**Standard-size analog servo with metal gears**

**Who needs it and why**
- Builders of model cars, model aircraft and teaching robots need a drop-in servo to steer wheels, move control surfaces and drive joints.
- It must survive stalls and knocks, and sell at an entry price.

**Performance, on 6 V**
- 0.64 N m at stall; 500°/s running free
- Steady load: 0.75 kg on a 20 mm arm, about 0.15 N m
- 120° commanded travel and 180° between end stops
- Free play at the output: 1.5° at most

**It must fit**
- Panel opening 41.2 × 20.3 mm; behind the panel, 8 mm is free past one end for the lead
- Four mounting holes, 4.4 mm, on 48.5 × 10 mm
- Standard 25-tooth output spline, 5.9 mm across, with an M3 screw
- Three-way receiver plug at 2.54 mm pitch on a 300 mm lead; supply 4.8 to 6 V
- Pulses every 20 ms: 1.5 ms is centre, and 0.8 to 2.2 ms covers the 120°

**Limits**
- 60 mm over the mounting ends
- 31 mm deep below the panel's top face; 53 mm high overall with the arm screwed on
- 65 g with lead
- IP42
- The lead withstands a 25 N pull

**Volume and cost**
- 100,000 a year
- Works cost of US$7 at most, with one control arm and its screw in the bag

**Our shop**
- We mould small plastics and cut small gears.
- We have no heat treatment.
- Assembly is by hand at benches: no shims to select and no glue to cure.

# The design

**What the output asks of a small motor**

The output needs 0.64 N m and 500°/s, which is 83 rpm. A 17 × 19 mm brushed motor gives 6 mN m at stall and 20,000 rpm free on 6 V. A brushless motor would last longer, but it needs a costlier driver, and the US$7 aim rules it out.

Speed caps the ratio at 20,000 / 83 = 240. For torque I assume 90% efficiency a stage, or 66% over four, and lose about 8% in lead and bridge. The ratio must then be at least 0.64 / (0.006 × 0.92 × 0.66) = 176. I choose 202:1. That gives about 0.73 N m at stall, so 0.73 is the load for every part, not 0.64.

**Four stages, because the case is 20 mm wide**

Three stages would save a gear. With a 12-tooth, module 0.5 pinion, three equal steps need a last wheel of 70 teeth, 35 mm across. Keeping the last wheel at 32 teeth pushes the other two to about 87 teeth, or 26 mm at module 0.3. Neither fits.

Four stages do: 11:49, 10:50, 10:34 and 12:32. The modules grow with the load, from 0.3 through 0.4 to 0.5. The largest wheel is 16.9 mm across its tips.

A pin for every gear would make the case too long. I fold the train over two pins, 9.0 mm apart, with the output 11.2 mm from the middle one. The first and third gears share the middle pin. The second sits over the motor, and its wheel is a cup that covers the motor pinion and the tower carrying its pin. Overlapping wheels stand at least 0.55 mm apart. End float is 0.25 mm, so a wheel can rise without touching another and nothing needs shims.

**Brass wheels on steel pinions**

At stall the last mesh carries 0.73 / 0.008 = 91 N. All-steel gears would wear best, but brass cuts faster, and cost decides for the wheels. The three pinions pressed into wheels are small and their teeth meet more often, so they are 42CrMo4, bought already tempered because we cannot harden. The lightly loaded motor pinion is brass too. All are turned and hobbed. Each compound pinion's teeth are turned down to a stub that bites into its wheel like a knurl, so no key or glue is needed.

I estimate about 170 MPa at the output wheel's tooth roots, still to be tested. The gear pins are bought hardened needle rollers, 1.5 mm across. The middle one sees perhaps 730 MPa in bending, also to be tested. Each pin is pressed in at its foot and slips into a brass bush in the top case.

**Carrying the output and reading its angle on one axis**

A link in the innermost hole of the arm, 7 mm out, pulls with 0.73 / 0.007 = 104 N, about 8 mm above the upper bearing. Plain bushes would be cheaper but would wear into play here. I use two 6 × 10 × 2.5 mm ball bearings, 10.1 mm apart. In the worst direction the upper one takes 104 × 17.9 / 10.1, plus about 25 N from the gear mesh: about 210 N.

A lower bearing beneath the gear would add its width to the height. Instead it sits in a recess under the gear, on a hollow spigot of the deck. The potentiometer lies under the deck, and its shaft comes up through that spigot.

The two axes will never line up exactly. A rigid coupling would load the sensor, and a loose one would add play. A small acetal key has two crossed pairs of prongs: one grips the sensor's blade, the other spreads in a square socket in the gear. It slides 0.2 mm each way and has no clearance in rotation.

That socket is blind and square, so it cannot be turned. The output gear is cold-headed from C260 brass with the socket formed in, then turned and hobbed. The spline is cut in one stroke.

**End stops**

A 1.5 mm hardened pin in the output gear, 5.7 mm from the axis, meets two gusseted lugs in the top case, 180° of travel apart. At stall the pin pushes with 0.73 / 0.0057 = 128 N.

**A case open from both sides**

Gears go in from above; motor, sensor and board from below. A two-piece case would need a separate gear plate. I use three mouldings, with a fixed deck in the middle one. A machined aluminium middle would shed heat better but costs too much. All three are PA6-GF30 with mostly 1.1 mm walls and 0.5° of draft.

The draft makes the body widest at its lower seam, 40.9 × 20.0 mm, which still passes the panel. The mounting tabs belong to the top case. Four 2 × 32 mm screws run from the base into it and clamp all three pieces.

Moulded seats move, so the drawings hold the gear axes within 0.12 mm zones, and 0.05 to 0.06 mm of backlash is cut into the wheels. The motor is centred by its boss, clocked by a peg and gripped by four crush ribs.

**Board and lead**

One 19.4 × 17.4 mm board sits beside the motor. It carries an analog position loop and a four-transistor bridge. Crush ribs hold its edges and ribs of the cover keep it up. The motor takes two wires and the sensor three, with slack so that the board can come out.

Held at stall, the motor draws over 2 A, which puts about 12 W into its winding and soon overheats it. So when the current averages more than 0.6 A for 1 s, the board must chop it down to 0.6 A until the load eases; that circuit isn't in the model yet. It must chop at about 20 kHz, so that the winding smooths the current; slow bursts of 2 A with the same mean would heat it over three times as much. A resettable fuse would be simpler, but it would let the arm go. At 0.6 A the output would still hold about 0.2 N m, more than the steady load.

The flat lead leaves through a soft flanged grommet trapped in the lower seam. Its slot is smaller than the lead, so it grips.

**Putting it together**

Bushes, pins and bearings are pressed first. Sensor and motor enter from below. Then come the first gear, the second gear, the output with sensor and stop pin centred, and the third gear, which overlaps the output wheel. After greasing, the top case goes on, steered by four guide tabs before the pins reach their bushes. The board and grommet follow. Neutral is trimmed on live pulses before the cover closes. For service, the same four screws open both ends.

**Check against the brief**

- Stall torque: met on 6 V by calculation, about 0.73 N m against 0.64. On 4.8 V it is about 0.58 N m. With the cut-back, either would last for 1 s, then about 0.2 N m.
- Surviving stalls and knocks: to be tested, once the cut-back is built and knock loads are worked out. In a long stall the cut-back would leave 0.6² × 2.6 Ω = 0.9 W in the winding. I assume 60 K per watt from winding to air; with the wire's resistance rising as it warms, that makes about 70 K, or 95 °C in a 25 °C room. Ordinary winding enamel stands 130 °C. Before release a blocked servo must pass a heating test, also with stalls in quick succession, because each new one starts with 1 s at full current.
- Speed: to be tested. On 6 V, 20,000 / 202 = 99 rpm or 594°/s, less about 9% for the 0.2 A of running drag: 540°/s against 500. On 4.8 V, 60° takes at least 0.13 s.
- Steady load: torque is ample, 0.15 of 0.73 N m. The motor draws about 0.43 A and heats its winding with about 0.5 W; temperature is to be tested.
- Travel: 180° between stops, met. The 120° over 0.8 to 2.2 ms, on 4.8 to 6 V, is to be tested on a built board.
- Free play: to be tested; I estimate 1.1°.
- Holes, spline and plug: met, with 4.4 mm on 48.5 × 10 mm, 25 teeth on 5.9 mm with M3, and 2.54 mm pitch. The lead is drawn about 300 mm long, as asked.
- Panel: met for the body, with 0.3 mm to spare each way. The soft grommet projects 6.2 mm into the 8 mm behind the panel, leaving 1.8 mm for the 1.3 mm lead to turn; its nose must bend too, or be shortened. It must go through the opening first, with the servo tilted; that is tight and to be tested on a thick panel.
- Size: met, with 54.3 of 60 mm over the tabs, 27.5 of 31 mm below the panel's top face and 47.8 of 53 mm high with arm and screw.
- Mass: to be weighed with lead; I estimate 58 g against 65 g.
- IP42: to be tested. Seams overlap by 0.7 mm, and the gap round the output is 0.16 mm and greased.
- Lead pull: to be tested; I estimate 35 N.
- Cost: not costed; at 100,000 a year, that must be done before release. Brushed motor, brass wheels and moulded case serve it.
- Shop limits: met for hardening, shims and glue, if the label comes self-adhesive; the output gear's cold-headed blank must come from outside.

Weak spots that stay open:
- Hard stalls press the slow brass flanks beyond the point where brass flows, so they bed in. The second, third and output wheels need wider teeth or a stronger metal.
- The upper bearing's 210 N is close to its static rating of about 218 N, with nothing left for knocks. Either the bearing must grow, or the arm's first hole must move out to 10 mm, for about 155 N.
- Travel is 86° per ms, so a pulse shorter than about 0.45 ms or longer than 2.55 ms drives the output onto its stop. The board must limit the command.

design.py (build123d, millimetres) builds the pieces and their assembly, and ends with product, the parts list, where each made piece names the folder of its shop programs. Its other words: bodies: what moves as one, the first standing still; joins: how the copies of a body hold; joints: a tree, each at 0 in the pose drawn; stops: copies that meet at the end of a range; couples: gears, screws, belts and cables; cables: drawn only; order: each copy with the way it comes from, and how far; show: about six seconds of the product at work; beside: lies by the product; yearly: how many are made in a year; spec: the ratings, loads, sizes and flows of such a product; drives: what moves each axis; tools: tool points with their payload; tolerances: datums, sizes and fits that matter, by piece. Part 1 of 2:

FILE: design.py
import math
from functools import cache

from build123d import *


# The case. Heights count from the floor, on which the screw heads stand.
LENGTH, WIDTH, HEIGHT = 40.7, 19.8, 37.7  # length and width hold halfway up the middle case
CORNER_R = 1.1
WALL = 1.1
DRAFT = 0.5
EDGE_R = 0.2
ROOT_R = 0.3  # where a cored room's walls meet its floor
BASE_Z = 0.8
LOW_SEAM_Z = 5.5
HIGH_SEAM_Z = 27.5
SHOULDER_Z = 36.2
FRAME_Z = BASE_Z + HEIGHT
LIP_PLAY = 0.1
END_FLOAT = 0.25  # for all that is shut in between two mouldings
FACE_GAP = END_FLOAT + 0.3  # between the faces of gears that overlap

# The three axes
OUTPUT_X = 10.0
OUTPUT_CENTRES, MOTOR_CENTRES = 11.2, 9.0  # from the middle pin; the shifts of the last two stages add up to suit
MIDDLE_X = OUTPUT_X - OUTPUT_CENTRES
MOTOR_X = MIDDLE_X - MOTOR_CENTRES
FINE, MEDIUM, COARSE = 0.3, 0.4, 0.5  # modules
PRESSURE_ANGLE, FAST_BACKLASH, SLOW_BACKLASH = 20, 0.06, 0.05  # the backlash comes off the wheels
MOTOR_PINION = dict(module=FINE, teeth=11, shift=0.4)
FIRST_WHEEL = dict(module=FINE, teeth=49, shift=-0.45, backlash=FAST_BACKLASH)  # cut a little deeper, for the motor's play in its seat
FIRST_PINION = dict(module=FINE, teeth=10, shift=0.4)
SECOND_WHEEL = dict(module=FINE, teeth=50, shift=-0.4, backlash=FAST_BACKLASH)
SECOND_PINION = dict(module=MEDIUM, teeth=10, shift=0.4)
THIRD_WHEEL = dict(module=MEDIUM, teeth=34, shift=0.14, backlash=SLOW_BACKLASH)
THIRD_PINION = dict(module=COARSE, teeth=12, shift=0.53)
OUTPUT_WHEEL = dict(module=COARSE, teeth=32, shift=-0.1, backlash=SLOW_BACKLASH)
TRAVEL, STOP_TRAVEL = 120, 180  # commanded, and between the hard stops

# Case screws
SCREW_PITCH = 35.6, 15.0
SCREW_D, SCREW_HEAD_D, SCREW_HEAD_H = 2.0, 3.4, 1.3
SCREW_L, SCREW_THREAD_L, SCREW_THREAD_PITCH = 32, 8, 0.6
SCREW_HOLE_D, PILOT_D, PILOT_DEPTH = 2.2, 1.7, 6.0
POST_R = 1.9

# Top case, outside
RIM_STEP, RIM_INSET = 0.3, 0.45
TAB_SPAN, TAB_W, TAB_T, TAB_R = 54.3, 18.8, 2.5, 1.4
MOUNT_PITCH, MOUNT_D, MOUNT_SLOT = (48.5, 10.0), 4.4, 2.6  # standard-size servo mounting, nominally 48 x 10
RIB_W, RIB_H = 1.2, 1.6
PLATFORM_X, PLATFORM_W, PLATFORM_Z, PLATFORM_R = -14.0, 17.8, 38.2, 0.7
ROUND_STEP_D, BLEND_R = 19.0, 4.0
FRAME_L, FRAME_RIM = 12.5, 0.8
PAD_D, PAD_Z = 4.2, 38.8
SEGMENT_R, SEGMENT_Z = 6.3, 37.7
BOSS_D, BOSS_Z = 13.0, 39.6
CAP_D, CAP_Z = 10.8, 40.1
SHAFT_HOLE_D = 6.3
LABEL_T, LABEL_GAP, LABEL_R = 0.1, 0.2, 0.3

# Bottom cover and the lower seam
BASE_R, BASE_ROUND_H = 3.7, 3.0  # the walls curve in toward the base
HEAD_RECESS_R = 1.9
TONGUE_H, SKIRT_T = 0.7, 0.5
CRADLE_R, CRADLE_T, CRADLE_W = 6.5, 0.8, 5.0  # ribs that keep the motor from backing out

# Middle case
DECK_Z = 24.6
LIP_H = 0.7
GUIDE, GUIDE_H = (1.5, 0.9), 2.2  # four tabs that steer the top case before the pins reach their bushes
TOWER_D, TOWER_Z, TOWER_ROOM_D, TOWER_ROOM_Z = 7.0, 27.4, 4.95, 26.4  # over the motor pinion; its room centres the motor's boss
TOWER_POST_D, TOWER_GAP = 3.8, 0.15  # the post is cut back, so that the first gear drops straight past it
GEAR_ROOM = 0.3  # round the tips of a wheel
PARTITION_X, PARTITION_T = -0.9, 0.8  # between motor and board
MOTOR_SEAT_D, MOTOR_PEG_D, MOTOR_PEG_L = 7.0, 1.5, 2.2  # the peg clocks the motor and takes its torque
CRUSH_W, CRUSH, MOTOR_RIB_Z = 0.8, 0.05, 12.0  # ribs that grip motor and board, so much a side
LEAD_IN = 0.3

# Pins and bushes. Each pin is pressed in at its foot and slips into a bush of the top case.
PIN_D, MIDDLE_PIN_L, SECOND_PIN_L = 1.5, 14, 9.8  # needle rollers, lengths h13
SECOND_PIN_Z = 27.3  # its foot
PIN_ROOM_D, PIN_ROOM_H = 1.9, 0.4  # over the middle pin's tip, inside the pad
GEAR_PLAY, PIN_PLAY = 0.02, 0.03  # on the pins, and in the top case's bushes
BUSH_D, BUSH_H, BUSH_BOSS_D, BUSH_FLOOR, BUSH_PROUD = 3.0, 1.4, 5.0, 0.8, 0.1
TOP_BUSH_Z = 36.0  # their undersides
PLASTIC_PRESS, PIN_PRESS, DOWEL_PRESS, STUB_PRESS = 0.03, 0.01, 0.015, 0.03  # interference
DECK_BUSH_Z = DECK_Z + BUSH_PROUD - BUSH_H

# Gears. A pinion's teeth are turned down to a stub, which bites into its wheel as a straight knurl does.
STUB_PROUD, BREAK, GEAR_LEAD = 0.1, 0.1, 0.2
MOTOR_PINION_Z, MOTOR_PINION_L = 23.9, 2.2
PILOT_BORE_D, PILOT_BORE_L = 1.8, 1.2  # starts the motor pinion square on its shaft and keeps the press light
FIRST_WHEEL_T, FIRST_STUB_D = 0.8, 3.2
SECOND_WHEEL_T, SECOND_STUB_D = 1.2, 4.0
CUP_D, CUP_BORE_D, CUP_WEB = 10.0, 7.6, 1.7
THIRD_WHEEL_T, THIRD_STUB_D = 3.0, 6.0
FIRST_PINION_Z = DECK_BUSH_Z + BUSH_H
FIRST_WHEEL_Z = FIRST_PINION_Z + STUB_PROUD
SECOND_WHEEL_Z = FIRST_WHEEL_Z + FIRST_WHEEL_T + FACE_GAP
THIRD_PINION_Z = SECOND_WHEEL_Z + SECOND_WHEEL_T + FACE_GAP
PINION_TOP = TOP_BUSH_Z - END_FLOAT
THIRD_WHEEL_Z = PINION_TOP - STUB_PROUD - THIRD_WHEEL_T
TOWER_POST_Z = THIRD_WHEEL_Z - FACE_GAP - CUP_WEB - STUB_PROUD
FIRST_PINION_L, SECOND_PINION_L, THIRD_PINION_L = THIRD_PINION_Z - FIRST_PINION_Z, PINION_TOP - TOWER_POST_Z, PINION_TOP - THIRD_PINION_Z

# Output gear; its own heights count from the underside of its hub
OUTPUT_Z, OUTPUT_L = 26.2, 18.0
HUB_D, HUB_H = 12.5, 1.4
COLLAR_D = 7.0
SPLINE_TEETH, SPLINE_D, SPLINE_ROOT_D = 25, 5.9, 5.4  # the standard 25T servo spline, with 90 degree grooves
SPLINE_L, SPLINE_CHAMFER = 3.6, 0.35
NECK_D, NECK_L = 5.2, 0.6
HORN_THREAD, HORN_THREAD_PITCH, HORN_THREAD_L, HORN_DRILL_L = 3, 0.5, 6.0, 7.5  # M3, depth
STOP_R, STOP_PIN_L, STOP_PIN_DEPTH = 5.7, 5, 2.8
LUG_T, LUG_GUSSET_L, LUG_Y = 1.2, 4.4, 5.2

# Drive key: two pairs of springy prongs, crossed. One grips the potentiometer's blade and the other spreads in the output's
# square socket. Each slides along its own flanks, so the key takes up an offset of the two axes and loses no motion.
KEY_SOCKET, KEY_SOCKET_R, KEY_H = 3.8, 0.3, 6.0
KEY_FLOAT, KEY_GRIP = 0.2, 0.025  # a side
KEY_SLOT_DEPTH, KEY_SLIT_W, KEY_SLIT_DEPTH = 3.2, 1.8, 2.0

# Ball bearings: bore, outside, width. The outer rings are pressed in and the inner rings slide on, so no press goes through the balls.
# The fits allow for rings of 0/-0.008 and for the bands under "tolerances".
BEARING = 6, 10, 2.5  # MR106 open, above and below
UPPER_BEARING_Z, BEARING_BOSS_D = 36.3, 12.2
JOURNAL_PLAY, SPIGOT_PLAY, RECESS_PRESS, SEAT_PRESS = 0.02, 0.03, 0.012, 0.05
RING_RELIEF, RING_SHOULDER = 0.2, 0.45  # a shoulder touches one ring only

# What the drawings ask of the seats that set the gears' centres: the zone of each axis, and each size under and over
SEAT_ZONE = 0.12
PIN_SEAT_BAND, MOTOR_SEAT_BAND = (-0.035, 0.035), (-0.04, 0.04)
UPPER_SEAT_BAND, SPIGOT_BAND, RECESS_BAND = (-0.035, 0.06), (-0.06, 0.02), (-0.004, 0.004)

# Motor
MOTOR_D, MOTOR_L, MOTOR_CAP_L, MOTOR_EDGE_R = 17.0, 19.0, 2.0, 0.8
MOTOR_BOSS_D, MOTOR_BOSS_H, MOTOR_SHAFT_D = 4.9, 1.1, 1.5
MOTOR_HOLE_Y, MOTOR_HOLE_D, MOTOR_HOLE_DEPTH = 5.0, 1.6, 1.5  # two in its front face
MOTOR_TAG_Y, MOTOR_TAG = 5.5, (1.6, 0.3, 1.3)
MOTOR_Z = DECK_BUSH_Z - BUSH_FLOOR  # its front face

# Potentiometer
POT_D, POT_H, POT_SHAFT_D, POT_BLADE_L, POT_BLADE_T = 13.0, 4.5, 3.0, 2.0, 1.6
POT_KEY_W, POT_KEY_L, POT_PLAY, POT_SEAT_H, POT_SEAT_T = 2.0, 1.0, 0.15, 2.5, 1.0
POT_TAG_X, POT_TAG_PITCH, POT_TAG = 4.5, 2.5, (0.3, 1.0, 2.0)
POT_SCREW_D, POT_SCREW_L, POT_SCREW_HEAD_D, POT_PILOT_D = 1.7, 4, 5.0, 1.45
POT_SCREW_R, POT_SCREW_ANGLE, POT_BOSS_D = 8.4, 142, 4.0
POT_BOSS_H = POT_H - 0.15  # short, so that the screw heads clamp the potentiometer's rim
POT_Z = DECK_Z - WALL  # its front face

# Control board; its own x counts from its middle
BOARD_X, BOARD_Z, BOARD_L, BOARD_W, BOARD_T = 9.4, 10.2, 19.4, 17.4, 0.8
BOARD_NOTCH, BOARD_NOTCH_R = (3.4, 3.3), 1.0  # clears the screw posts
LEDGE_XS, LEDGE_T, LEDGE_Y = (-6.6, 4.4), 0.9, 7.9  # ribs that the board is pushed up against
PROP_YS, PROP_GAP = (4.9, 7.5, 8.5), 0.1  # the cover's ribs under it: foot, tip and back
PAD_HOLE_D, PAD_PITCH = 0.8, 2.5
LEAD_PADS = [(4.4, k * PAD_PITCH) for k in (-1, 0, 1)]  # ground, supply, signal
POT_PADS = [(8.0, k * POT_TAG_PITCH) for k in (-1, 0, 1)]
POT_LOOP_X, POT_LOOP_R, POT_LOOP_W = 8.8, 3.1, 4.2  # slack that lets the board come out
MOTOR_PADS = [(-7.6, 0), (-4.2, 0)]  # one in each half of the bridge

# Grommet, lead and plug
LEAD_Z, LEAD_D, WIRE_D = 6.1, 1.3, 0.9
GROMMET_FLANGE, GROMMET_FLANGE_T = (6.4, 3.9), 1.0
GROMMET_ROOT, GROMMET_TIP, GROMMET_NOSE_L = (6.0, 3.4), (5.2, 2.4), 5.2
GROMMET_NECK, GROMMET_R = (5.4, 2.8), 0.4
GROMMET_SQUEEZE = 0.4  # the notch is smaller than the neck, which so seals and grips the lead
LEAD_SQUEEZE = 0.3  # the slot is stretched over the lead along its whole length, and holds a pull of about 35 N
PLUG, PLUG_PITCH = (14.0, 7.8, 2.6), 2.54  # JR three-way servo plug
PLUG_KEY, PLUG_ENTRY, PLUG_SOCKET, PLUG_SOCKET_DEPTH, PLUG_WINDOW = 0.6, 3.0, 0.9, 6.0, (3.0, 1.2, 0.4)
LEAD_DROOP_X, LEAD_DROOP_Z, LEAD_DROOP_SLOPE, LEAD_TWIST = 44.0, 5.3, 0.15, 0.6
FOLD_XS, FOLD_R, PLUG_AT = (72.0, 102.0), 6.0, (70.0, -21.4)

# Two-arm horn, supplied loose; its heights count from the mouth of its socket
HORN_REACH, HORN_DISC_D, HORN_ROOT_W, HORN_TIP_W, HORN_TIP_R = 18.4, 12.5, 9.4, 4.8, 1.8
HORN_HUB_D, HORN_ARM_Z, HORN_ARM_T = 8.6, 3.0, 2.2
HORN_SOCKET_DEPTH, HORN_FLOOR, HORN_PRESS, HORN_HOLE_D = 3.0, 1.2, 0.02, 3.2  # a push fit on the spline
HORN_RING_D, HORN_RING_BORE, HORN_RING_H, HORN_GROOVE_D, HORN_GROOVE_DEPTH = 7.4, 5.8, 0.8, 9.4, 0.6
LINK_HOLE_D, LINK_HOLE_FIRST, LINK_HOLE_PITCH, LINK_HOLES = 1.4, 7.0, 3.0, 4
HORN_AT, HORN_SCREW_AT = (-12.0, 19.0), (11.0, 15.0)
HORN_SCREW_L, HORN_SCREW_HEAD_D, HORN_SCREW_HEAD_H = 6, 5.6, 2.4  # ISO 7045 M3

# Worked out from the sizes above
SLOPE = math.tan(math.radians(DRAFT))
UP = Align.CENTER, Align.CENTER, Align.MIN
DOWN = Align.CENTER, Align.CENTER, Align.MAX
SCREWS = [(i * SCREW_PITCH[0] / 2, j * SCREW_PITCH[1] / 2) for i in (-1, 1) for j in (-1, 1)]
POT_SCREWS = [(OUTPUT_X + POT_SCREW_R * math.cos(math.radians(POT_SCREW_ANGLE)), j * POT_SCREW_R * math.sin(math.radians(POT_SCREW_ANGLE))) for j in (-1, 1)]
HOLE_WAIST_Z = (LOW_SEAM_Z + HIGH_SEAM_Z) / 2  # where the two core pins of a screw hole meet
LIP_Z = HIGH_SEAM_Z + LIP_H
CUP_H = THIRD_WHEEL_Z - FACE_GAP - SECOND_WHEEL_Z
JOURNAL_D, JOURNAL_Z = BEARING[0] - JOURNAL_PLAY, UPPER_BEARING_Z - END_FLOAT - OUTPUT_Z
RECESS_D, LOWER_RECESS = BEARING[1] - RECESS_PRESS, BEARING[2] + RING_RELIEF
WHEEL_TOP, SPLINE_Z = THIRD_WHEEL_Z - FACE_GAP - OUTPUT_Z, OUTPUT_L - SPLINE_L
LUG_Z = OUTPUT_Z + WHEEL_TOP + FACE_GAP
SPIGOT_TOP = OUTPUT_Z + BEARING[2] - BREAK
GROMMET_X = LENGTH / 2 + (HOLE_WAIST_Z - LOW_SEAM_Z) * SLOPE  # the end wall's outer face


def level(z):
    return Plane.XY.offset(z)


def tip_d(module, teeth, shift=0.0, **_):
    return module * (teeth + 2 + 2 * shift)


def root_d(module, teeth, shift=0.0, **_):
    return module * (teeth - 2.5 + 2 * shift)


def case_size(z, inset=0.0):
    """Length and width of the case at a height: it is widest at the lower seam and drafts away from it."""
    less = (abs(z - LOW_SEAM_Z) - (HOLE_WAIST_Z - LOW_SEAM_Z)) * SLOPE + inset
    return LENGTH - 2 * less, WIDTH - 2 * less


def case_outline(z, inset=0.0):
    with BuildSketch(level(z)) as outline:
        RectangleRounded(*case_size(z, inset), max(CORNER_R - inset, 0.4))
    return outline.sketch


def post_outline(z, r=POST_R):
    """Four corner blocks, rounded to r about the case screws, which run out past the walls."""
    with BuildSketch(level(z)) as outline:
        with Locations(*[(x + math.copysign(r, x), y + math.copysign(r, y)) for x, y in SCREWS]):
            RectangleRounded(4 * r, 4 * r, r)
    return outline.sketch


def room_outline(z, inset=0.0):
    """The inside of the case, between its walls and its four screw posts."""
    with BuildSketch(level(z)) as outline:
        Rectangle(*case_size(z, WALL + inset))
        add(post_outline(0, POST_R + inset), mode=Mode.SUBTRACT)
    return outline.sketch


def gear_outline(module, teeth, shift=0.0, backlash=0.0):
    """Involute teeth, the first centred on +x."""
    alpha = math.radians(PRESSURE_ANGLE)
    base = module * teeth / 2 * math.cos(alpha)
    root, tip = root_d(module, teeth, shift) / 2, tip_d(module, teeth, shift) / 2
    at_base = (module * (math.pi / 2 + 2 * shift * math.tan(alpha)) - backlash) / (module * teeth) + math.tan(alpha) - alpha

    def half(r):
        roll = math.acos(min(base / r, 1))
        return at_base - math.tan(roll) + roll

    def point(r, angle):
        return r * math.cos(angle), r * math.sin(angle)

    start, pitch = max(base, root), 2 * math.pi / teeth
    radii = [start + (tip - start) * (k / 4) ** 1.5 for k in range(5)]
    with BuildLine() as tooth:
        for side in (-1, 1):
            Spline(*[point(r, side * half(r)) for r in radii])
            if root < base:
                Line(point(root, side * at_base), point(base, side * at_base))
        ThreePointArc(point(tip, -half(tip)), point(tip, 0), point(tip, half(tip)))
        ThreePointArc(point(root, half(root)), point(root, pitch / 2), point(root, pitch - half(root)))
    with BuildSketch() as outline:
        make_face([edge.rotate(Axis.Z, 360 * k / teeth) for k in range(teeth) for edge in tooth.edges()])
    return outline.sketch


def spline_outline(z, less=0.0):
    with BuildSketch(level(z)) as outline:
        Circle((SPLINE_D - less) / 2)
        depth = SPLINE_D - SPLINE_ROOT_D
        with PolarLocations((SPLINE_ROOT_D - less) / 2, SPLINE_TEETH):
            Polygon((0, 0), (depth, -depth), (depth, depth), align=None, mode=Mode.SUBTRACT)
    return outline.sketch


def turned(profile):
    """A half section, as (diameter, height) corners, ready to revolve about z."""
    with BuildSketch(Plane.XZ) as section:
        with BuildLine():
            Polyline(*[(d / 2, z) for d, z in profile], close=True)
        make_face()
    return section.sketch


def drilled(d, depth):
    """The half section of a chamfered blind hole below z = 0, with the point of a 118 degree drill."""
    return [(0, 0), (d + 2 * BREAK, 0), (d, -BREAK), (d, -depth), (0, -depth - 0.3 * d)]


def drafted(d, z0, z1, closing=True):
    """The half section of a boss or core pin of diameter d at z0, which narrows or widens by the draft on its way to z1."""
    return turned([(0, z0), (d, z0), (d + (-2 if closing else 2) * abs(z1 - z0) * SLOPE, z1), (0, z1)])


def drafted_prism(outline, height, closing=True):
    """An extrusion whose sides close or open by the draft as they leave the outline."""
    neutral = Plane(origin=(0, 0, outline.vertices()[0].Z), z_dir=(0, 0, height))
    with BuildPart() as prisms:
        for face in outline.faces():
            with BuildPart() as prism:
                extrude(face, abs(height), dir=neutral.z_dir)
                draft(prism.faces().filter_by(lambda side: side.bounding_box().size.Z > abs(height) / 2), neutral, DRAFT if closing else -DRAFT)
    return prisms.part


def cored_room(outline, height):
    """A room that a core forms beyond the outline: drafted, and rounded at its far end."""
    with BuildPart() as room:
        add(drafted_prism(outline, height))
        fillet(room.faces().group_by(Axis.Z)[-1 if height > 0 else 0].edges(), ROOT_R)
    return room.part


def round_body(section):
    with BuildPart() as body:
        revolve(section, Axis.Z)
    return body.part


def top_edges(part, z):
    return part.edges().filter_by_position(Axis.Z, z - 0.001, z + 0.001).filter_by(lambda e: e.bounding_box().size.Z < 0.001)


def platform_outline(z, inset=0.0):
    """The raised plate over the gears, which runs into the round step about the output."""
    with BuildSketch(level(z)) as outline:
        with Locations((PLATFORM_X + inset, 0)):
            RectangleRounded(OUTPUT_X - PLATFORM_X - inset + PLATFORM_R, PLATFORM_W - 2 * inset, PLATFORM_R, align=(Align.MIN, Align.CENTER))
        with Locations((OUTPUT_X, 0)):
            Circle(ROUND_STEP_D / 2 - inset)
        fillet(outline.vertices().filter_by_position(Axis.X, MIDDLE_X, OUTPUT_X), BLEND_R)
    return outline.sketch


def label_outline(z, inset=0.0):
    with BuildSketch(level(z)) as outline:
        with Locations((PLATFORM_X + FRAME_L / 2, 0)):
            RectangleRounded(FRAME_L - 2 * (FRAME_RIM + inset), PLATFORM_W - 2 * (FRAME_RIM + inset), LABEL_R)
        with Locations((MIDDLE_X, 0)):
            Circle(PAD_D / 2 + inset, mode=Mode.SUBTRACT)
    return outline.sketch


def grommet_notch():
    with BuildSketch(Plane.YZ.offset(GROMMET_X + 1)) as notch:
        with Locations((0, LEAD_Z)):
            RectangleRounded(*[size - GROMMET_SQUEEZE for size in GROMMET_NECK], GROMMET_R)
    return notch.sketch


@cache
def top_case_skin():
    rim_z, tab_z = SHOULDER_Z - RIM_STEP, HIGH_SEAM_Z + TAB_T
    with BuildPart() as skin:
        add(drafted_prism(case_outline(HIGH_SEAM_Z), rim_z - HIGH_SEAM_Z))
        fillet(top_edges(skin, rim_z), RIM_STEP)
        extrude(case_outline(rim_z, RIM_INSET), RIM_STEP)
        # mounting tabs with open holes, each stiffened by a sloping rib
        with BuildPart() as tabs:
            with BuildSketch(level(HIGH_SEAM_Z)):
                RectangleRounded(TAB_SPAN, TAB_W, TAB_R)
            extrude(amount=TAB_T)
            fillet(top_edges(tabs, tab_z), EDGE_R)
            with BuildSketch(level(HIGH_SEAM_Z)):
                with GridLocations(*MOUNT_PITCH, 2, 2):
                    Circle(MOUNT_D / 2)
                with GridLocations(TAB_SPAN, MOUNT_PITCH[1], 2, 2):
                    Rectangle(TAB_SPAN - MOUNT_PITCH[0], MOUNT_SLOT)
            extrude(amount=TAB_T, mode=Mode.SUBTRACT)
        with BuildSketch(Plane.XZ):
            Polygon((-TAB_SPAN / 2, tab_z), (TAB_SPAN / 2, tab_z), (LENGTH / 2 - RIM_INSET, tab_z + RIB_H), (RIM_INSET - LENGTH / 2, tab_z + RIB_H), align=None)
        extrude(amount=RIB_W / 2, both=True)
        # platform, and the frame round the label
        with BuildPart() as platform:
            extrude(platform_outline(rim_z - RIM_STEP), PLATFORM_Z - rim_z + RIM_STEP)
            fillet(top_edges(platform, PLATFORM_Z), EDGE_R)
        with BuildPart() as frame:
            with BuildSketch(level(SHOULDER_Z)):
                with Locations((PLATFORM_X + FRAME_L / 2, 0)):
                    RectangleRounded(FRAME_L, PLATFORM_W, PLATFORM_R)
            extrude(amount=FRAME_Z - SHOULDER_Z)
            fillet(top_edges(frame, FRAME_Z), EDGE_R)
        # round segment over the second gear, stepped output boss, pad over the middle pin
        for x, d, z in ((MOTOR_X, 2 * SEGMENT_R, SEGMENT_Z), (OUTPUT_X, BOSS_D, BOSS_Z), (OUTPUT_X, CAP_D, CAP_Z), (MIDDLE_X, PAD_D, PAD_Z)):
            with BuildPart() as step:
                with Locations((x, 0, SHOULDER_Z)):
                    Cylinder(d / 2, z - SHOULDER_Z, align=UP)
                fillet(top_edges(step, z), EDGE_R)
        extrude(label_outline(PLATFORM_Z), FRAME_Z - PLATFORM_Z, mode=Mode.SUBTRACT)
    return skin.part


@cache
def make_top_case():
    _, outside, width = BEARING
    ceiling, roof, seat_top = SHOULDER_Z - WALL, PLATFORM_Z - WALL, UPPER_BEARING_Z + width
    seat, boss_z = outside - SEAT_PRESS, TOP_BUSH_Z + BUSH_PROUD
    with BuildPart() as case:
        add(top_case_skin())
        # rebate for the middle case's lip, and the gear room
        add(drafted_prism(case_outline(HIGH_SEAM_Z, SKIRT_T), LIP_H), mode=Mode.SUBTRACT)
        add(cored_room(room_outline(LIP_Z), ceiling - LIP_Z), mode=Mode.SUBTRACT)
        with BuildPart(mode=Mode.SUBTRACT) as vault:
            extrude(platform_outline(ceiling - ROOT_R, WALL), roof - ceiling + ROOT_R)
            fillet(top_edges(vault, roof), ROOT_R)
        with Locations((MOTOR_X, 0, ceiling)):
            Cylinder(SEGMENT_R - WALL, SEGMENT_Z - WALL - ceiling, align=UP, mode=Mode.SUBTRACT)
        # stop lugs, each a face with a gusset behind it
        lug_x, lug_end = OUTPUT_X - PIN_D / 2, (WIDTH - WALL * 1.5) / 2
        with BuildSketch(level(LUG_Z)):
            with Locations((lug_x, LUG_Y)):
                Rectangle(LUG_T, lug_end - LUG_Y, align=(Align.MAX, Align.MIN))
                Rectangle(LUG_GUSSET_L, LUG_T, align=(Align.MAX, Align.MIN))
            mirror(about=Plane.XZ)
        extrude(amount=roof - LUG_Z)
        # seat of the upper bearing
        with Locations((OUTPUT_X, 0, UPPER_BEARING_Z)):
            Cylinder(BEARING_BOSS_D / 2, roof - UPPER_BEARING_Z, align=UP)
        with Locations((OUTPUT_X, 0, 0)):
            add(round_body(turned([
                (0, UPPER_BEARING_Z), (seat + 2 * LEAD_IN, UPPER_BEARING_Z), (seat, UPPER_BEARING_Z + LEAD_IN), (seat, seat_top),
                (outside - 2 * RING_SHOULDER, seat_top), (outside - 2 * RING_SHOULDER, seat_top + RING_RELIEF),
                (SHAFT_HOLE_D, seat_top + RING_RELIEF), (SHAFT_HOLE_D, CAP_Z), (0, CAP_Z)])), mode=Mode.SUBTRACT)
        # seats of the two pin bushes
        with Locations((MIDDLE_X, 0, boss_z), (MOTOR_X, 0, boss_z)):
            Cylinder(BUSH_BOSS_D / 2, roof - boss_z, align=UP)
            add(blind_seat(BUSH_D - PLASTIC_PRESS, BUSH_H - BUSH_PROUD), mode=Mode.SUBTRACT)
        with Locations((MIDDLE_X, 0, TOP_BUSH_Z + BUSH_H)):
            Cylinder(PIN_ROOM_D / 2, PIN_ROOM_H, align=UP, mode=Mode.SUBTRACT)
        # pilot holes for the case screws
        with Locations(*[(x, y, LIP_Z) for x, y in SCREWS]):
            add(blind_seat(PILOT_D, PILOT_DEPTH), mode=Mode.SUBTRACT)
    return case.part


def blind_seat(d, depth):
    """A round seat with a lead-in; its mouth is at z = 0, its floor at z = depth."""
    return round_body(turned([(0, 0), (d + LEAD_IN, 0), (d, math.copysign(LEAD_IN, depth)), (d, depth), (0, depth)]))


def lower_rooms_outline():
    """The rooms for the motor and for the board, on either side of the partition."""
    with BuildSketch(level(LOW_SEAM_Z)) as outline:
        add(room_outline(LOW_SEAM_Z))
        with Locations((PARTITION_X, 0)):
            Rectangle(PARTITION_T, LENGTH, mode=Mode.SUBTRACT)
    return outline.sketch


def ledge_outline(z, inner_y, outer_y):
    """Four ribs at the long walls."""
    with BuildSketch(level(z)) as outline:
        with Locations(*[(BOARD_X + x, 0) for x in LEDGE_XS]), GridLocations(0, inner_y + outer_y, 1, 2):
            Rectangle(LEDGE_T, outer_y - inner_y)
    return outline.sketch


def guide_outline(z, root=0.0):
    """Four tabs that stand just inside the top case's walls and screw posts; their roots run on into both."""
    x, y = SCREW_PITCH[0] / 2 - POST_R - LIP_PLAY, case_size(z, WALL + LIP_PLAY)[1] / 2
    with BuildSketch(level(z)) as outline:
        with GridLocations(2 * x - GUIDE[0] + root, 2 * y - GUIDE[1] + root, 2, 2):
            Rectangle(GUIDE[0] + root, GUIDE[1] + root)
    return outline.sketch


def across(half):
    """A prism along the case, from the +y half of its section as (y, z) corners; both ends of that lie on y = 0."""
    with BuildPart() as prism:
        with BuildSketch(Plane.YZ):
            with BuildLine():
                Polyline(*half, *[(-y, z) for y, z in half[-2::-1]])
            make_face()
        extrude(amount=LENGTH, both=True)
    return prism.part


@cache
def make_middle_case():
    ledge_z, boss_z, in_wall = BOARD_Z + BOARD_T, POT_Z - POT_BOSS_H, (WIDTH - WALL) / 2
    spigot, shoulder = BEARING[0] - SPIGOT_PLAY, BEARING[0] + 2 * RING_SHOULDER
    with BuildPart() as case:
        add(drafted_prism(case_outline(LOW_SEAM_Z), HIGH_SEAM_Z - LOW_SEAM_Z))
        # lip that locates the top case, and the deck inside it
        add(drafted_prism(case_outline(HIGH_SEAM_Z, SKIRT_T + LIP_PLAY), LIP_H))
        add(cored_room(room_outline(LIP_Z), DECK_Z - LIP_Z), mode=Mode.SUBTRACT)
        # guide tabs, rooted in the corners between walls and screw posts
        add(drafted_prism(guide_outline(LIP_Z, root=ROOT_R + LIP_PLAY), DECK_Z - LIP_Z, closing=False))
        extrude(guide_outline(LIP_Z), GUIDE_H - LIP_H)
        chamfer(top_edges(case, HIGH_SEAM_Z + GUIDE_H), LEAD_IN)
        # motor room and board room
        add(cored_room(lower_rooms_outline(), POT_Z - LOW_SEAM_Z), mode=Mode.SUBTRACT)
        # the motor's seat and peg, and four ribs that grip its can
        with Locations((MOTOR_X, 0, MOTOR_Z)):
            Cylinder(MOTOR_SEAT_D / 2, POT_Z - MOTOR_Z, align=UP)
        with Locations((MOTOR_X, MOTOR_HOLE_Y, POT_Z - MOTOR_PEG_L)):
            add(round_body(turned([(0, 0), (MOTOR_PEG_D - 2 * LEAD_IN, 0), (MOTOR_PEG_D, LEAD_IN), (MOTOR_PEG_D, MOTOR_PEG_L), (0, MOTOR_PEG_L)])))
        with BuildPart():
            with BuildSketch(level(MOTOR_RIB_Z), mode=Mode.PRIVATE) as cross:
                with Locations((MOTOR_X, 0)):
                    Rectangle(CRUSH_W, 2 * in_wall)
                with Locations((PARTITION_X, 0)):
                    Rectangle(PARTITION_X + (LENGTH - WALL) / 2, CRUSH_W, align=(Align.MAX, Align.CENTER))
            add(drafted_prism(cross.sketch, POT_Z - MOTOR_RIB_Z, closing=False))
            grip = MOTOR_D - 2 * CRUSH
            with Locations((MOTOR_X, 0, 0)):
                add(round_body(turned([(0, MOTOR_RIB_Z), (grip + 2, MOTOR_RIB_Z), (grip, MOTOR_RIB_Z + 2), (grip, POT_Z), (0, POT_Z)])), mode=Mode.SUBTRACT)
        # ledges for the board, which run on as ribs that grip its edges
        with BuildPart():
            rib_z, grip_y = BOARD_Z - 2, BOARD_W / 2 - CRUSH
            add(drafted_prism(ledge_outline(rib_z, LEDGE_Y, in_wall), POT_Z - rib_z, closing=False))
            add(across([(0, rib_z), (grip_y + LEAD_IN, rib_z), (grip_y, rib_z + 1), (grip_y, ledge_z), (0, ledge_z)]), mode=Mode.SUBTRACT)
        # rebate for the cover's tongue
        extrude(case_outline(LOW_SEAM_Z, SKIRT_T), TONGUE_H, mode=Mode.SUBTRACT)
        extrude(grommet_notch(), -2 * WALL - 1, mode=Mode.SUBTRACT)
        # tower over the motor pinion, open toward the first wheel; it carries the second pin
        with BuildSketch(level(DECK_Z)):
            with Locations((MOTOR_X, 0)):
                Circle(TOWER_D / 2)
            with Locations((MIDDLE_X, 0)):
                Circle(tip_d(**FIRST_WHEEL) / 2 + GEAR_ROOM, mode=Mode.SUBTRACT)
        extrude(amount=TOWER_Z - DECK_Z)
        with BuildSketch(level(TOWER_ROOM_Z)):
            with Locations((MOTOR_X, 0)):
                Circle(TOWER_POST_D / 2)
            with Locations((MIDDLE_X, 0)):
                Circle(tip_d(**FIRST_WHEEL) / 2 + TOWER_GAP, mode=Mode.SUBTRACT)
        extrude(amount=TOWER_POST_Z - TOWER_ROOM_Z)
        with Locations((MOTOR_X, 0, MOTOR_Z)):
            add(blind_seat(TOWER_ROOM_D, TOWER_ROOM_Z - MOTOR_Z), mode=Mode.SUBTRACT)
        with Locations((MOTOR_X, 0, TOWER_POST_Z)):
            add(blind_seat(PIN_D - PIN_PRESS, SECOND_PIN_Z - TOWER_POST_Z), mode=Mode.SUBTRACT)
        # seat of the middle pin's bush
        with Locations((MIDDLE_X, 0, MOTOR_Z)):
            Cylinder(BUSH_BOSS_D / 2, POT_Z - MOTOR_Z, align=UP)
        with Locations((MIDDLE_X, 0, DECK_Z)):
            add(blind_seat(BUSH_D - PLASTIC_PRESS, DECK_BUSH_Z - DECK_Z), mode=Mode.SUBTRACT)
        # keyed seat and screw bosses for the potentiometer
        with BuildSketch(level(POT_Z)):
            with Locations((OUTPUT_X, 0)):
                Circle((POT_D + POT_PLAY) / 2 + POT_SEAT_T)
                Rectangle(POT_D, POT_KEY_W + POT_PLAY, align=(Align.MIN, Align.CENTER), mode=Mode.SUBTRACT)
        extrude(amount=-POT_SEAT_H)
        with Locations(*POT_SCREWS):
            add(round_body(drafted(POT_BOSS_D, POT_Z, boss_z)))
        with Locations(*[(x, y, boss_z) for x, y in POT_SCREWS]):
            add(blind_seat(POT_PILOT_D, POT_BOSS_H), mode=Mode.SUBTRACT)
        with Locations((OUTPUT_X, 0, 0)):
            add(round_body(drafted(POT_D + POT_PLAY, POT_Z, POT_Z - POT_H, closing=False)), mode=Mode.SUBTRACT)
            # spigot of the lower bearing, with the potentiometer's shaft through it
            add(round_body(turned([(0, DECK_Z), (shoulder, DECK_Z), (shoulder, OUTPUT_Z), (spigot, OUTPUT_Z), (spigot, SPIGOT_TOP - LEAD_IN), (spigot - LEAD_IN, SPIGOT_TOP), (0, SPIGOT_TOP)])))
            add(round_body(drafted(POT_SHAFT_D + 2 * POT_PLAY, SPIGOT_TOP, POT_Z, closing=False)), mode=Mode.SUBTRACT)
        # screw holes, cored from both ends
        with Locations(*SCREWS):
            for end in (LOW_SEAM_Z, LIP_Z):
                add(round_body(drafted(SCREW_HOLE_D, HOLE_WAIST_Z, end, closing=False)), mode=Mode.SUBTRACT)
    return case.part


def tray(inset):
    """The bottom cover's outside, or with an inset its inside: curved in at the base, drafted above."""
    round_z, drops = BASE_Z + BASE_ROUND_H, [(BASE_ROUND_H - inset) * k / 4 for k in range(5)]
    with BuildPart() as body:
        loft([case_outline(LOW_SEAM_Z, inset), case_outline(round_z, inset)])
        loft([case_outline(round_z - drop, BASE_R - math.sqrt((BASE_R - inset) ** 2 - drop ** 2)) for drop in drops])
    return body.part


@cache
def bottom_cover_skin():
    with BuildPart() as skin:
        add(tray(0))
        # corner recesses for the screw heads
        extrude(post_outline(BASE_Z, HEAD_RECESS_R), SCREW_HEAD_H - BASE_Z, mode=Mode.SUBTRACT)
    return skin.part


@cache
def make_bottom_cover():
    floor, motor_end = BASE_Z + WALL, MOTOR_Z - MOTOR_L
    with BuildPart() as cover:
        add(bottom_cover_skin())
        # tongue and the tray's inside
        extrude(case_outline(LOW_SEAM_Z, SKIRT_T + LIP_PLAY), TONGUE_H)
        extrude(case_outline(LOW_SEAM_Z, WALL), TONGUE_H, mode=Mode.SUBTRACT)
        add(tray(WALL), mode=Mode.SUBTRACT)
        # screw posts
        with BuildPart():
            add(drafted_prism(post_outline(LOW_SEAM_Z + TONGUE_H), floor - LOW_SEAM_Z - TONGUE_H, closing=False))
            with BuildPart(mode=Mode.INTERSECT):
                add(tray(WALL * 0.75))
                extrude(case_outline(LOW_SEAM_Z, SKIRT_T + LIP_PLAY), TONGUE_H)
        # gusseted ribs that keep the board up under its ledges, tied to the walls
        with BuildPart():
            (foot, tip, back), top, in_wall = PROP_YS, BOARD_Z - PROP_GAP, WIDTH / 2 - WALL * 0.75
            add(drafted_prism(ledge_outline(top, foot, in_wall), floor - top, closing=False))
            add(across([(0, LOW_SEAM_Z - 1), (foot - LEAD_IN, LOW_SEAM_Z - 1), (tip, top), (0, top)]), mode=Mode.SUBTRACT)
            add(across([(0, floor), (WIDTH, floor), (WIDTH, LOW_SEAM_Z), (back + BREAK, LOW_SEAM_Z), (back, top - LEAD_IN), (back - LEAD_IN, top), (0, top)]), mode=Mode.INTERSECT)
        # ribs under the motor's end cap
        with BuildSketch(level(floor)):
            with Locations((MOTOR_X, 0)):
                Circle(CRADLE_R)
                Circle(CRADLE_R - CRADLE_T, mode=Mode.SUBTRACT)
                Rectangle(MOTOR_D, CRADLE_W, mode=Mode.INTERSECT)
        extrude(amount=motor_end - END_FLOAT - floor)
        with Locations(*SCREWS):
            add(round_body(drafted(SCREW_HOLE_D, SCREW_HEAD_H, LOW_SEAM_Z + TONGUE_H, closing=False)), mode=Mode.SUBTRACT)
        extrude(grommet_notch(), -2 * WALL - 1, mode=Mode.SUBTRACT)
    return cover.part


def make_label():
    with BuildPart() as label:
        extrude(label_outline(0, LABEL_GAP), LABEL_T)
    return label.part


def make_grommet():
    """Along x; x = 0 is the end wall's outer face."""
    nose_x = GROMMET_FLANGE_T + GROMMET_NOSE_L
    with BuildPart() as grommet:
        with BuildSketch(Plane.YZ, Plane.YZ.offset(-WALL - GROMMET_FLANGE_T)):
            RectangleRounded(*GROMMET_FLANGE, GROMMET_R)
        extrude(amount=GROMMET_FLANGE_T)
        with BuildSketch(Plane.YZ):
            RectangleRounded(*GROMMET_NECK, GROMMET_R)
        extrude(amount=-WALL)
        for x, size in ((GROMMET_FLANGE_T, GROMMET_ROOT), (nose_x, GROMMET_TIP)):
            with BuildSketch(Plane.YZ.offset(x)):
                RectangleRounded(*size, GROMMET_R)
        loft()
        add(lead_way(-WALL - GROMMET_FLANGE_T, nose_x), mode=Mode.SUBTRACT)
    return grommet.part


def lead_way(x0, x1):
    """The slot that grips the flat lead; it opens from x1 toward x0 by the draft."""
    with BuildPart() as way:
        for x in (x0, x1):
            with BuildSketch(Plane.YZ.offset(x)):
                SlotCenterToCenter(2 * LEAD_D, LEAD_D - LEAD_SQUEEZE + 2 * (x1 - x) * SLOPE)
        loft()
    return way.part


def ring_section(outside, bore, height, edge=BREAK):
    return [(bore + 2 * edge, 0), (outside - 2 * edge, 0), (outside, edge), (outside, height - edge), (outside - 2 * edge, height), (bore + 2 * edge, height), (bore, height - edge), (bore, edge)]


def bush(bore):
    """The straight knurl that keeps it in its moulded seat is drawn plain"""
    with BuildPart() as body:
        revolve(turned([(bore + 2 * LEAD_IN, BUSH_H), (bore, BUSH_H - LEAD_IN), (bore, 0), (BUSH_D - 2 * BREAK, 0), (BUSH_D, BREAK), (BUSH_D, BUSH_H)]), Axis.Z)
    return body.part


def make_pin_bush():
    return bush(PIN_D + PIN_PLAY)


def make_deck_bush():
    return bush(PIN_D - DOWEL_PRESS)


def reamed(d, mouth, end):
    """A through bore with a lead-in at its mouth."""
    return round_body(turned([(0, mouth), (d + 2 * BREAK, mouth), (d, mouth + math.copysign(BREAK, end - mouth)), (d, end), (0, end)]))


def make_motor_pinion():
    with BuildPart() as pinion:
        extrude(gear_outline(**MOTOR_PINION), MOTOR_PINION_L)
        add(reamed(MOTOR_SHAFT_D - PIN_PRESS, 0, MOTOR_PINION_L), mode=Mode.SUBTRACT)
        Cylinder(PILOT_BORE_D / 2, PILOT_BORE_L, align=UP, mode=Mode.SUBTRACT)
    return pinion.part


def stub_pinion(gear, length, stub_d, stub_l):
    """Its stub stands on z = 0. The bore has a lead-in at each end, and the teeth at their free end."""
    stub, tip, bore = stub_d + STUB_PRESS, tip_d(**gear), PIN_D + GEAR_PLAY
    with BuildPart() as pinion:
        extrude(gear_outline(**gear), length)
        revolve(turned([(stub - 2 * GEAR_LEAD, 0), (stub, GEAR_LEAD), (stub, stub_l), (tip + 1, stub_l), (tip + 1, 0)]), Axis.Z, mode=Mode.SUBTRACT)
        add(tooth_lead(tip, length), mode=Mode.SUBTRACT)
        revolve(turned([(0, 0), (bore + 2 * GEAR_LEAD, 0), (bore, GEAR_LEAD), (bore, length - GEAR_LEAD), (bore + 2 * GEAR_LEAD, length), (0, length)]), Axis.Z, mode=Mode.SUBTRACT)
    return pinion.part


def tooth_lead(tip, z):
    """What the chamfer takes off the upper ends of teeth."""
    return round_body(turned([(tip - 2 * GEAR_LEAD, z), (tip + 1, z), (tip + 1, z - GEAR_LEAD - 0.5)]))


def make_first_pinion():
    return stub_pinion(FIRST_PINION, FIRST_PINION_L, FIRST_STUB_D, FIRST_WHEEL_T + STUB_PROUD)


def make_second_pinion():
    return stub_pinion(SECOND_PINION, SECOND_PINION_L, SECOND_STUB_D, CUP_WEB + STUB_PROUD)


def make_third_pinion():
    return stub_pinion(THIRD_PINION, THIRD_PINION_L, THIRD_STUB_D, THIRD_WHEEL_T + STUB_PROUD)


def make_first_wheel():
    with BuildPart() as wheel:
        extrude(gear_outline(**FIRST_WHEEL), FIRST_WHEEL_T)
        add(reamed(FIRST_STUB_D, FIRST_WHEEL_T, 0), mode=Mode.SUBTRACT)
    return wheel.part


def make_second_wheel():
    """A cup that covers the tower, with the teeth round its rim."""
    with BuildPart() as wheel:
        extrude(gear_outline(**SECOND_WHEEL), SECOND_WHEEL_T)
        Cylinder(CUP_D / 2, CUP_H, align=UP)
        chamfer(top_edges(wheel, CUP_H), GEAR_LEAD)
        Cylinder(CUP_BORE_D / 2, CUP_H - CUP_WEB, align=UP, mode=Mode.SUBTRACT)
        Hole(SECOND_STUB_D / 2)
    return wheel.part


def make_third_wheel():
    with BuildPart() as wheel:
        extrude(gear_outline(**THIRD_WHEEL), THIRD_WHEEL_T)
        add(reamed(THIRD_STUB_D, 0, THIRD_WHEEL_T), mode=Mode.SUBTRACT)
    return wheel.part


@cache
def make_output_gear():
    neck_z, width, over = SPLINE_Z - NECK_L, BEARING[2], SPLINE_D + 1
    with BuildPart() as gear:
        # spline, bevelled at both ends
        with BuildPart():
            extrude(spline_outline(SPLINE_Z), SPLINE_L)
            revolve(turned([
                (0, SPLINE_Z), (NECK_D, SPLINE_Z), (over, SPLINE_Z + (over - NECK_D) / 2),
                (over, OUTPUT_L - SPLINE_CHAMFER - 0.5), (SPLINE_D - 2 * SPLINE_CHAMFER, OUTPUT_L), (0, OUTPUT_L)]), Axis.Z, mode=Mode.INTERSECT)
        extrude(gear_outline(**OUTPUT_WHEEL).moved(Location((0, 0, HUB_H))), WHEEL_TOP - HUB_H)
        add(tooth_lead(tip_d(**OUTPUT_WHEEL), WHEEL_TOP), mode=Mode.SUBTRACT)
        # hub, collar, journal and neck
        revolve(turned([
            (0, 0), (HUB_D, 0), (HUB_D, HUB_H), (COLLAR_D, HUB_H), (COLLAR_D, JOURNAL_Z), (JOURNAL_D, JOURNAL_Z),
            (JOURNAL_D, neck_z - LEAD_IN), (JOURNAL_D - LEAD_IN, neck_z), (NECK_D, neck_z), (NECK_D, SPLINE_Z), (0, SPLINE_Z)]), Axis.Z)
        # recess for the lower bearing
        relief = BEARING[1] - 2 * RING_SHOULDER
        revolve(turned([(0, 0), (RECESS_D + 2 * LEAD_IN, 0), (RECESS_D, LEAD_IN), (RECESS_D, width), (relief, width), (relief, LOWER_RECESS), (0, LOWER_RECESS)]), Axis.Z, mode=Mode.SUBTRACT)
        # square socket for the drive key
        with BuildSketch(level(LOWER_RECESS)):
            RectangleRounded(KEY_SOCKET, KEY_SOCKET, KEY_SOCKET_R)
        extrude(amount=KEY_H, mode=Mode.SUBTRACT)
        # thread for the horn screw
        core = HORN_THREAD - HORN_THREAD_PITCH
        revolve(turned([
            (0, OUTPUT_L), (HORN_THREAD + 2 * BREAK, OUTPUT_L), (HORN_THREAD, OUTPUT_L - BREAK), (HORN_THREAD, OUTPUT_L - HORN_THREAD_L),
            (core, OUTPUT_L - HORN_THREAD_L), (core, OUTPUT_L - HORN_DRILL_L), (0, OUTPUT_L - HORN_DRILL_L - 0.3 * core)]), Axis.Z, mode=Mode.SUBTRACT)
        # hole for the stop pin
        with Locations((STOP_R, 0, WHEEL_TOP)):
            add(round_body(turned(drilled(PIN_D - DOWEL_PRESS, STOP_PIN_DEPTH - GEAR_LEAD))), mode=Mode.SUBTRACT)
    return gear.part


def make_drive_key():
    """The lower prongs face each other along y and the upper ones along x. It is widest just under its tip."""
    across_tips, free, slot = KEY_SOCKET + 2 * KEY_GRIP, KEY_SOCKET - 2 * KEY_FLOAT, POT_BLADE_T - 2 * KEY_GRIP
    with BuildPart() as key:
        for z, length, width in ((0, free, free - BREAK), (KEY_H - LEAD_IN, across_tips, free), (KEY_H, across_tips - 2 * LEAD_IN, free - BREAK)):
            with BuildSketch(level(z)):
                RectangleRounded(length, width, KEY_SOCKET_R)
        loft(ruled=True)
        add(across([(0, 0), (slot / 2 + LEAD_IN, 0), (slot / 2, LEAD_IN), (slot / 2, KEY_SLOT_DEPTH), (0, KEY_SLOT_DEPTH)]), mode=Mode.SUBTRACT)
        with Locations((0, 0, KEY_H)):
            Box(KEY_SLIT_W, KEY_SOCKET, KEY_SLIT_DEPTH, align=DOWN, mode=Mode.SUBTRACT)
    return key.part

@cache
def make_horn():
    arm_top = HORN_ARM_Z + HORN_ARM_T
    root_x = math.sqrt(HORN_DISC_D ** 2 - HORN_ROOT_W ** 2) / 2
    with BuildPart() as horn:
        with BuildSketch(level(HORN_ARM_Z)) as arms:
            half = [(HORN_REACH, HORN_TIP_W / 2), (root_x, HORN_ROOT_W / 2), (-root_x, HORN_ROOT_W / 2), (-HORN_REACH, HORN_TIP_W / 2)]
            Polygon(*half, *[(-x, -y) for x, y in half], align=None)
            fillet(arms.vertices().filter_by(lambda v: abs(v.X) > HORN_DISC_D), HORN_TIP_R)
            Circle(HORN_DISC_D / 2)
            with Locations(*[(i * (LINK_HOLE_FIRST + k * LINK_HOLE_PITCH), 0) for i in (-1, 1) for k in range(LINK_HOLES)]):
                Circle(LINK_HOLE_D / 2, mode=Mode.SUBTRACT)
        extrude(amount=HORN_ARM_T)
        fillet(horn.faces().sort_by(Axis.Z)[-1].outer_wire().edges(), EDGE_R)
        Cylinder(HORN_HUB_D / 2, HORN_ARM_Z, align=UP)
        # groove and raised ring round the screw head
        with Locations((0, 0, arm_top)):
            Cylinder(HORN_GROOVE_D / 2, HORN_GROOVE_DEPTH, align=DOWN, mode=Mode.SUBTRACT)
        with Locations((0, 0, HORN_ARM_Z)):
            Cylinder(HORN_RING_D / 2, HORN_ARM_T + HORN_RING_H, align=UP)
        with Locations((0, 0, arm_top + HORN_RING_H)):
            CounterBoreHole(HORN_HOLE_D / 2, HORN_RING_BORE / 2, arm_top + HORN_RING_H - HORN_SOCKET_DEPTH - HORN_FLOOR)
        # socket for the 25T servo spline, with a chamfered mouth
        extrude(spline_outline(0, HORN_PRESS), HORN_SOCKET_DEPTH, mode=Mode.SUBTRACT)
        mouth = SPLINE_D + LEAD_IN
        revolve(turned([(0, 0), (mouth, 0), (NECK_D, (mouth - NECK_D) / 2), (0, (mouth - NECK_D) / 2)]), Axis.Z, mode=Mode.SUBTRACT)
    return horn.part


def make_board():
    with BuildPart() as board:
        with BuildSketch() as outline:
            Rectangle(BOARD_L, BOARD_W)
            with Locations((BOARD_L / 2, BOARD_W / 2), (BOARD_L / 2, -BOARD_W / 2)):
                RectangleRounded(2 * BOARD_NOTCH[0], 2 * BOARD_NOTCH[1], BOARD_NOTCH_R, mode=Mode.SUBTRACT)
            with Locations(*LEAD_PADS, *POT_PADS, *MOTOR_PADS):
                Circle(PAD_HOLE_D / 2, mode=Mode.SUBTRACT)
        extrude(amount=BOARD_T)
    return board.part


# Bought parts

def make_dowel(length):
    with BuildPart() as pin:
        Cylinder(PIN_D / 2, length, align=UP)
        fillet(pin.edges().filter_by(GeomType.CIRCLE), LEAD_IN)
    return pin.part


def bearing_ring(outer):
    """Balls and cage are one band on the outer ring"""
    bore, outside, width = BEARING
    land = bore + 0.3 * (outside - bore)
    with BuildPart() as ring:
        if outer:
            revolve(turned(ring_section(outside, outside + bore - land, width)), Axis.Z)
            revolve(turned([(land + BREAK, 2 * BREAK), (outside - 4 * BREAK, 2 * BREAK), (outside - 4 * BREAK, width - 2 * BREAK), (land + BREAK, width - 2 * BREAK)]), Axis.Z)
        else:
            revolve(turned(ring_section(land, bore, width)), Axis.Z)
    return ring.part


def make_motor_can():
    """Its front face is on z = 0."""
    with BuildPart() as motor:
        Cylinder(MOTOR_D / 2, MOTOR_L - MOTOR_CAP_L, align=DOWN)
        fillet(top_edges(motor, 0), MOTOR_EDGE_R)
        Cylinder(MOTOR_D / 2 - LEAD_IN, MOTOR_L, align=DOWN)  # end cap
        Cylinder(MOTOR_BOSS_D / 2, MOTOR_BOSS_H, align=UP)
        with GridLocations(0, 2 * MOTOR_HOLE_Y, 1, 2):
            Cylinder(MOTOR_HOLE_D / 2, MOTOR_HOLE_DEPTH, align=DOWN, mode=Mode.SUBTRACT)
        with Locations((0, 0, -MOTOR_L)):
            Cylinder(MOTOR_BOSS_D / 2, MOTOR_BOSS_H, align=DOWN)
            with GridLocations(0, 2 * MOTOR_TAG_Y, 1, 2):
                Box(*MOTOR_TAG, align=DOWN)
        Hole((MOTOR_SHAFT_D + PIN_PLAY) / 2)
    return motor.part


def make_motor_shaft():
    """Its tail shows in the rear boss, where it is backed up while the pinion is pressed on. The knurl at its tip is drawn plain"""
    with BuildPart() as shaft:
        with Locations((0, 0, -MOTOR_L - MOTOR_BOSS_H)):
            Cylinder(MOTOR_SHAFT_D / 2, MOTOR_L + MOTOR_BOSS_H + MOTOR_PINION_Z + MOTOR_PINION_L - MOTOR_Z, align=UP)
        chamfer(shaft.edges().group_by(Axis.Z)[-1], BREAK)
    return shaft.part


def make_pot_body():
    """Its front face is on z = 0."""
    with BuildPart() as pot:
        with BuildSketch():
            Circle(POT_D / 2)
            Rectangle(POT_D / 2 + POT_KEY_L, POT_KEY_W, align=(Align.MIN, Align.CENTER))
        extrude(amount=-POT_H)
        with Locations((POT_TAG_X, 0, -POT_H)), GridLocations(0, POT_TAG_PITCH, 1, 3):
            Box(*POT_TAG, align=DOWN)
        Cylinder((POT_SHAFT_D + PIN_PLAY) / 2, POT_H - 1, align=DOWN, mode=Mode.SUBTRACT)
    return pot.part


def make_pot_shaft():
    blade_z = SPIGOT_TOP - POT_Z
    with BuildPart() as shaft:
        with Locations((0, 0, 1 - POT_H)):
            Cylinder(POT_SHAFT_D / 2, POT_H - 1 + blade_z, align=UP)
        with BuildSketch(level(blade_z)):
            Circle(POT_SHAFT_D / 2)
            Rectangle(POT_SHAFT_D + 1, POT_BLADE_T, mode=Mode.INTERSECT)
        extrude(amount=POT_BLADE_L)
        chamfer(top_edges(shaft, blade_z + POT_BLADE_L).filter_by(GeomType.LINE), LEAD_IN)
    return shaft.part


def pan_screw(d, length, head_d, head_h):
    """Cross-recess pan head; the face that bears is on z = 0."""
    with BuildPart() as screw:
        Cylinder(head_d / 2, head_h, align=UP)
        fillet(top_edges(screw, head_h), 0.6 * head_h)
        Cylinder(d / 2, length, align=DOWN)
        chamfer(top_edges(screw, -length), 0.15 * d)
        with BuildPart(mode=Mode.SUBTRACT):
            with BuildSketch(level(head_h)):
                Rectangle(d, d / 4)
                Rectangle(d / 4, d)
            extrude(amount=-0.7 * head_h)
            revolve(turned([(0, 0), (d, head_h), (0, head_h)]), Axis.Z, mode=Mode.INTERSECT)
    return screw.part


def make_plug():
    """It lies on z = 0 with its wire end on x = 0. Housing and contacts are one solid"""
    length, width, height = PLUG
    with BuildPart() as plug:
        Box(length, width, height, align=(Align.MIN, Align.CENTER, Align.MIN))
        chamfer(plug.edges().filter_by(Axis.X).group_by(Axis.Z)[-1], PLUG_KEY)
        for x, depth, size in ((0, PLUG_ENTRY, LEAD_D + 2 * BREAK), (length, -PLUG_SOCKET_DEPTH, PLUG_SOCKET)):  # wire entries, sockets
            with BuildSketch(Plane.YZ.offset(x)):
                with Locations((0, height / 2)), GridLocations(PLUG_PITCH, 0, 3, 1):
                    Rectangle(size, size)
            extrude(amount=depth, mode=Mode.SUBTRACT)
        with Locations((length / 2, 0, height)), GridLocations(0, PLUG_PITCH, 1, 3):  # latch windows
            Box(*PLUG_WINDOW, align=DOWN, mode=Mode.SUBTRACT)
    return plug.part


def wire(d, colour, *points):
    return {"d": d, "finish": colour, "through": [["case", list(at), list(way)] for at, way in points]}


EAST, WEST, NORTH, SOUTH, RISE, FALL = (1, 0, 0), (-1, 0, 0), (0, 1, 0), (0, -1, 0), (0, 0, 1), (0, 0, -1)


def lead_wire(k, colour):
    (x, y), (near, far), across = LEAD_PADS[k + 1], FOLD_XS, k * LEAD_D
    sweep = (4 * FOLD_R - PLUG_AT[1]) / 2
    folds = [
        (near, 0, EAST), (far, 0, EAST), (far + FOLD_R, FOLD_R, NORTH), (far, 2 * FOLD_R, WEST), (near, 2 * FOLD_R, WEST),
        (near - FOLD_R, 3 * FOLD_R, NORTH), (near, 4 * FOLD_R, EAST), (far, 4 * FOLD_R, EAST),
        (far + sweep, PLUG_AT[1] + sweep, SOUTH), (far, PLUG_AT[1], WEST), (near + 2 * FOLD_R, PLUG_AT[1], WEST)]
    return wire(
        LEAD_D, colour,
        ((BOARD_X + x, y, BOARD_Z), FALL),
        ((GROMMET_X - WALL - GROMMET_FLANGE_T, across, LEAD_Z), EAST),
        ((GROMMET_X + GROMMET_FLANGE_T + GROMMET_NOSE_L, across, LEAD_Z), EAST),
        ((LEAD_DROOP_X, across, LEAD_DROOP_Z + across * LEAD_TWIST), (1, 0, -LEAD_DROOP_SLOPE)),
        *[((u - across * way[1], v + across * way[0], LEAD_D / 2), way) for u, v, way in folds],
        ((PLUG_AT[0], PLUG_AT[1] - k * PLUG_PITCH, PLUG[2] / 2), WEST),
        ((PLUG_AT[0] - PLUG_ENTRY, PLUG_AT[1] - k * PLUG_PITCH, PLUG[2] / 2), WEST))


def pot_wire(k, colour):
    """From its tag, in a leaning loop over the board, to its pad."""
    (x, y), low, high = POT_PADS[k], BOARD_Z + BOARD_T + POT_LOOP_R, POT_Z - POT_H - POT_TAG[2] / 2
    return wire(
        WIRE_D, colour,
        ((OUTPUT_X + POT_TAG_X - POT_TAG[0] / 2, y, high), WEST),
        ((POT_LOOP_X, y - POT_LOOP_W / 2, high), WEST),
        ((POT_LOOP_X - POT_LOOP_R, y, (low + high) / 2), (0, POT_LOOP_W, low - high)),
        ((POT_LOOP_X, y + POT_LOOP_W / 2, low), EAST),
        ((BOARD_X + x - POT_LOOP_R, y, low), EAST), ((BOARD_X + x, y, BOARD_Z + BOARD_T), FALL))


def motor_wire(k, colour):
    (x, y), tag_y, z = MOTOR_PADS[k], (2 * k - 1) * MOTOR_TAG_Y, MOTOR_Z - MOTOR_L - MOTOR_TAG[2] / 2
    return wire(WIRE_D, colour, ((MOTOR_X + MOTOR_TAG[0] / 2, tag_y, z), EAST), ((MIDDLE_X - 2, tag_y, z), EAST), ((BOARD_X + x, y, BOARD_Z - 2), RISE), ((BOARD_X + x, y, BOARD_Z), RISE))


if __name__ == "__main__":
    pin_bush, case_screw = make_pin_bush(), pan_screw(SCREW_D, SCREW_L, SCREW_HEAD_D, SCREW_HEAD_H)
    pot_screw = pan_screw(POT_SCREW_D, POT_SCREW_L, POT_SCREW_HEAD_D, SCREW_HEAD_H)
    assembly = Compound(children=[
        Location((0, 0, 0)) * make_middle_case(),  # Middle case-1
        Location((0, 0, 0)) * make_top_case(),  # Top case-1
        Location((0, 0, 0)) * make_bottom_cover(),  # Bottom cover-1
        *[Location((x, y, SCREW_HEAD_H), (180, 0, 0)) * case_screw for x, y in SCREWS],  # Case screw
        Location((0, 0, PLATFORM_Z)) * make_label(),  # Label-1
        Location((GROMMET_X, 0, LEAD_Z)) * make_grommet(),  # Grommet-1
        Location((MIDDLE_X, 0, DECK_BUSH_Z)) * make_deck_bush(),  # Deck bush-1
        *[Location((x, 0, TOP_BUSH_Z + BUSH_H), (180, 0, 0)) * pin_bush for x in (MIDDLE_X, MOTOR_X)],  # Pin bush
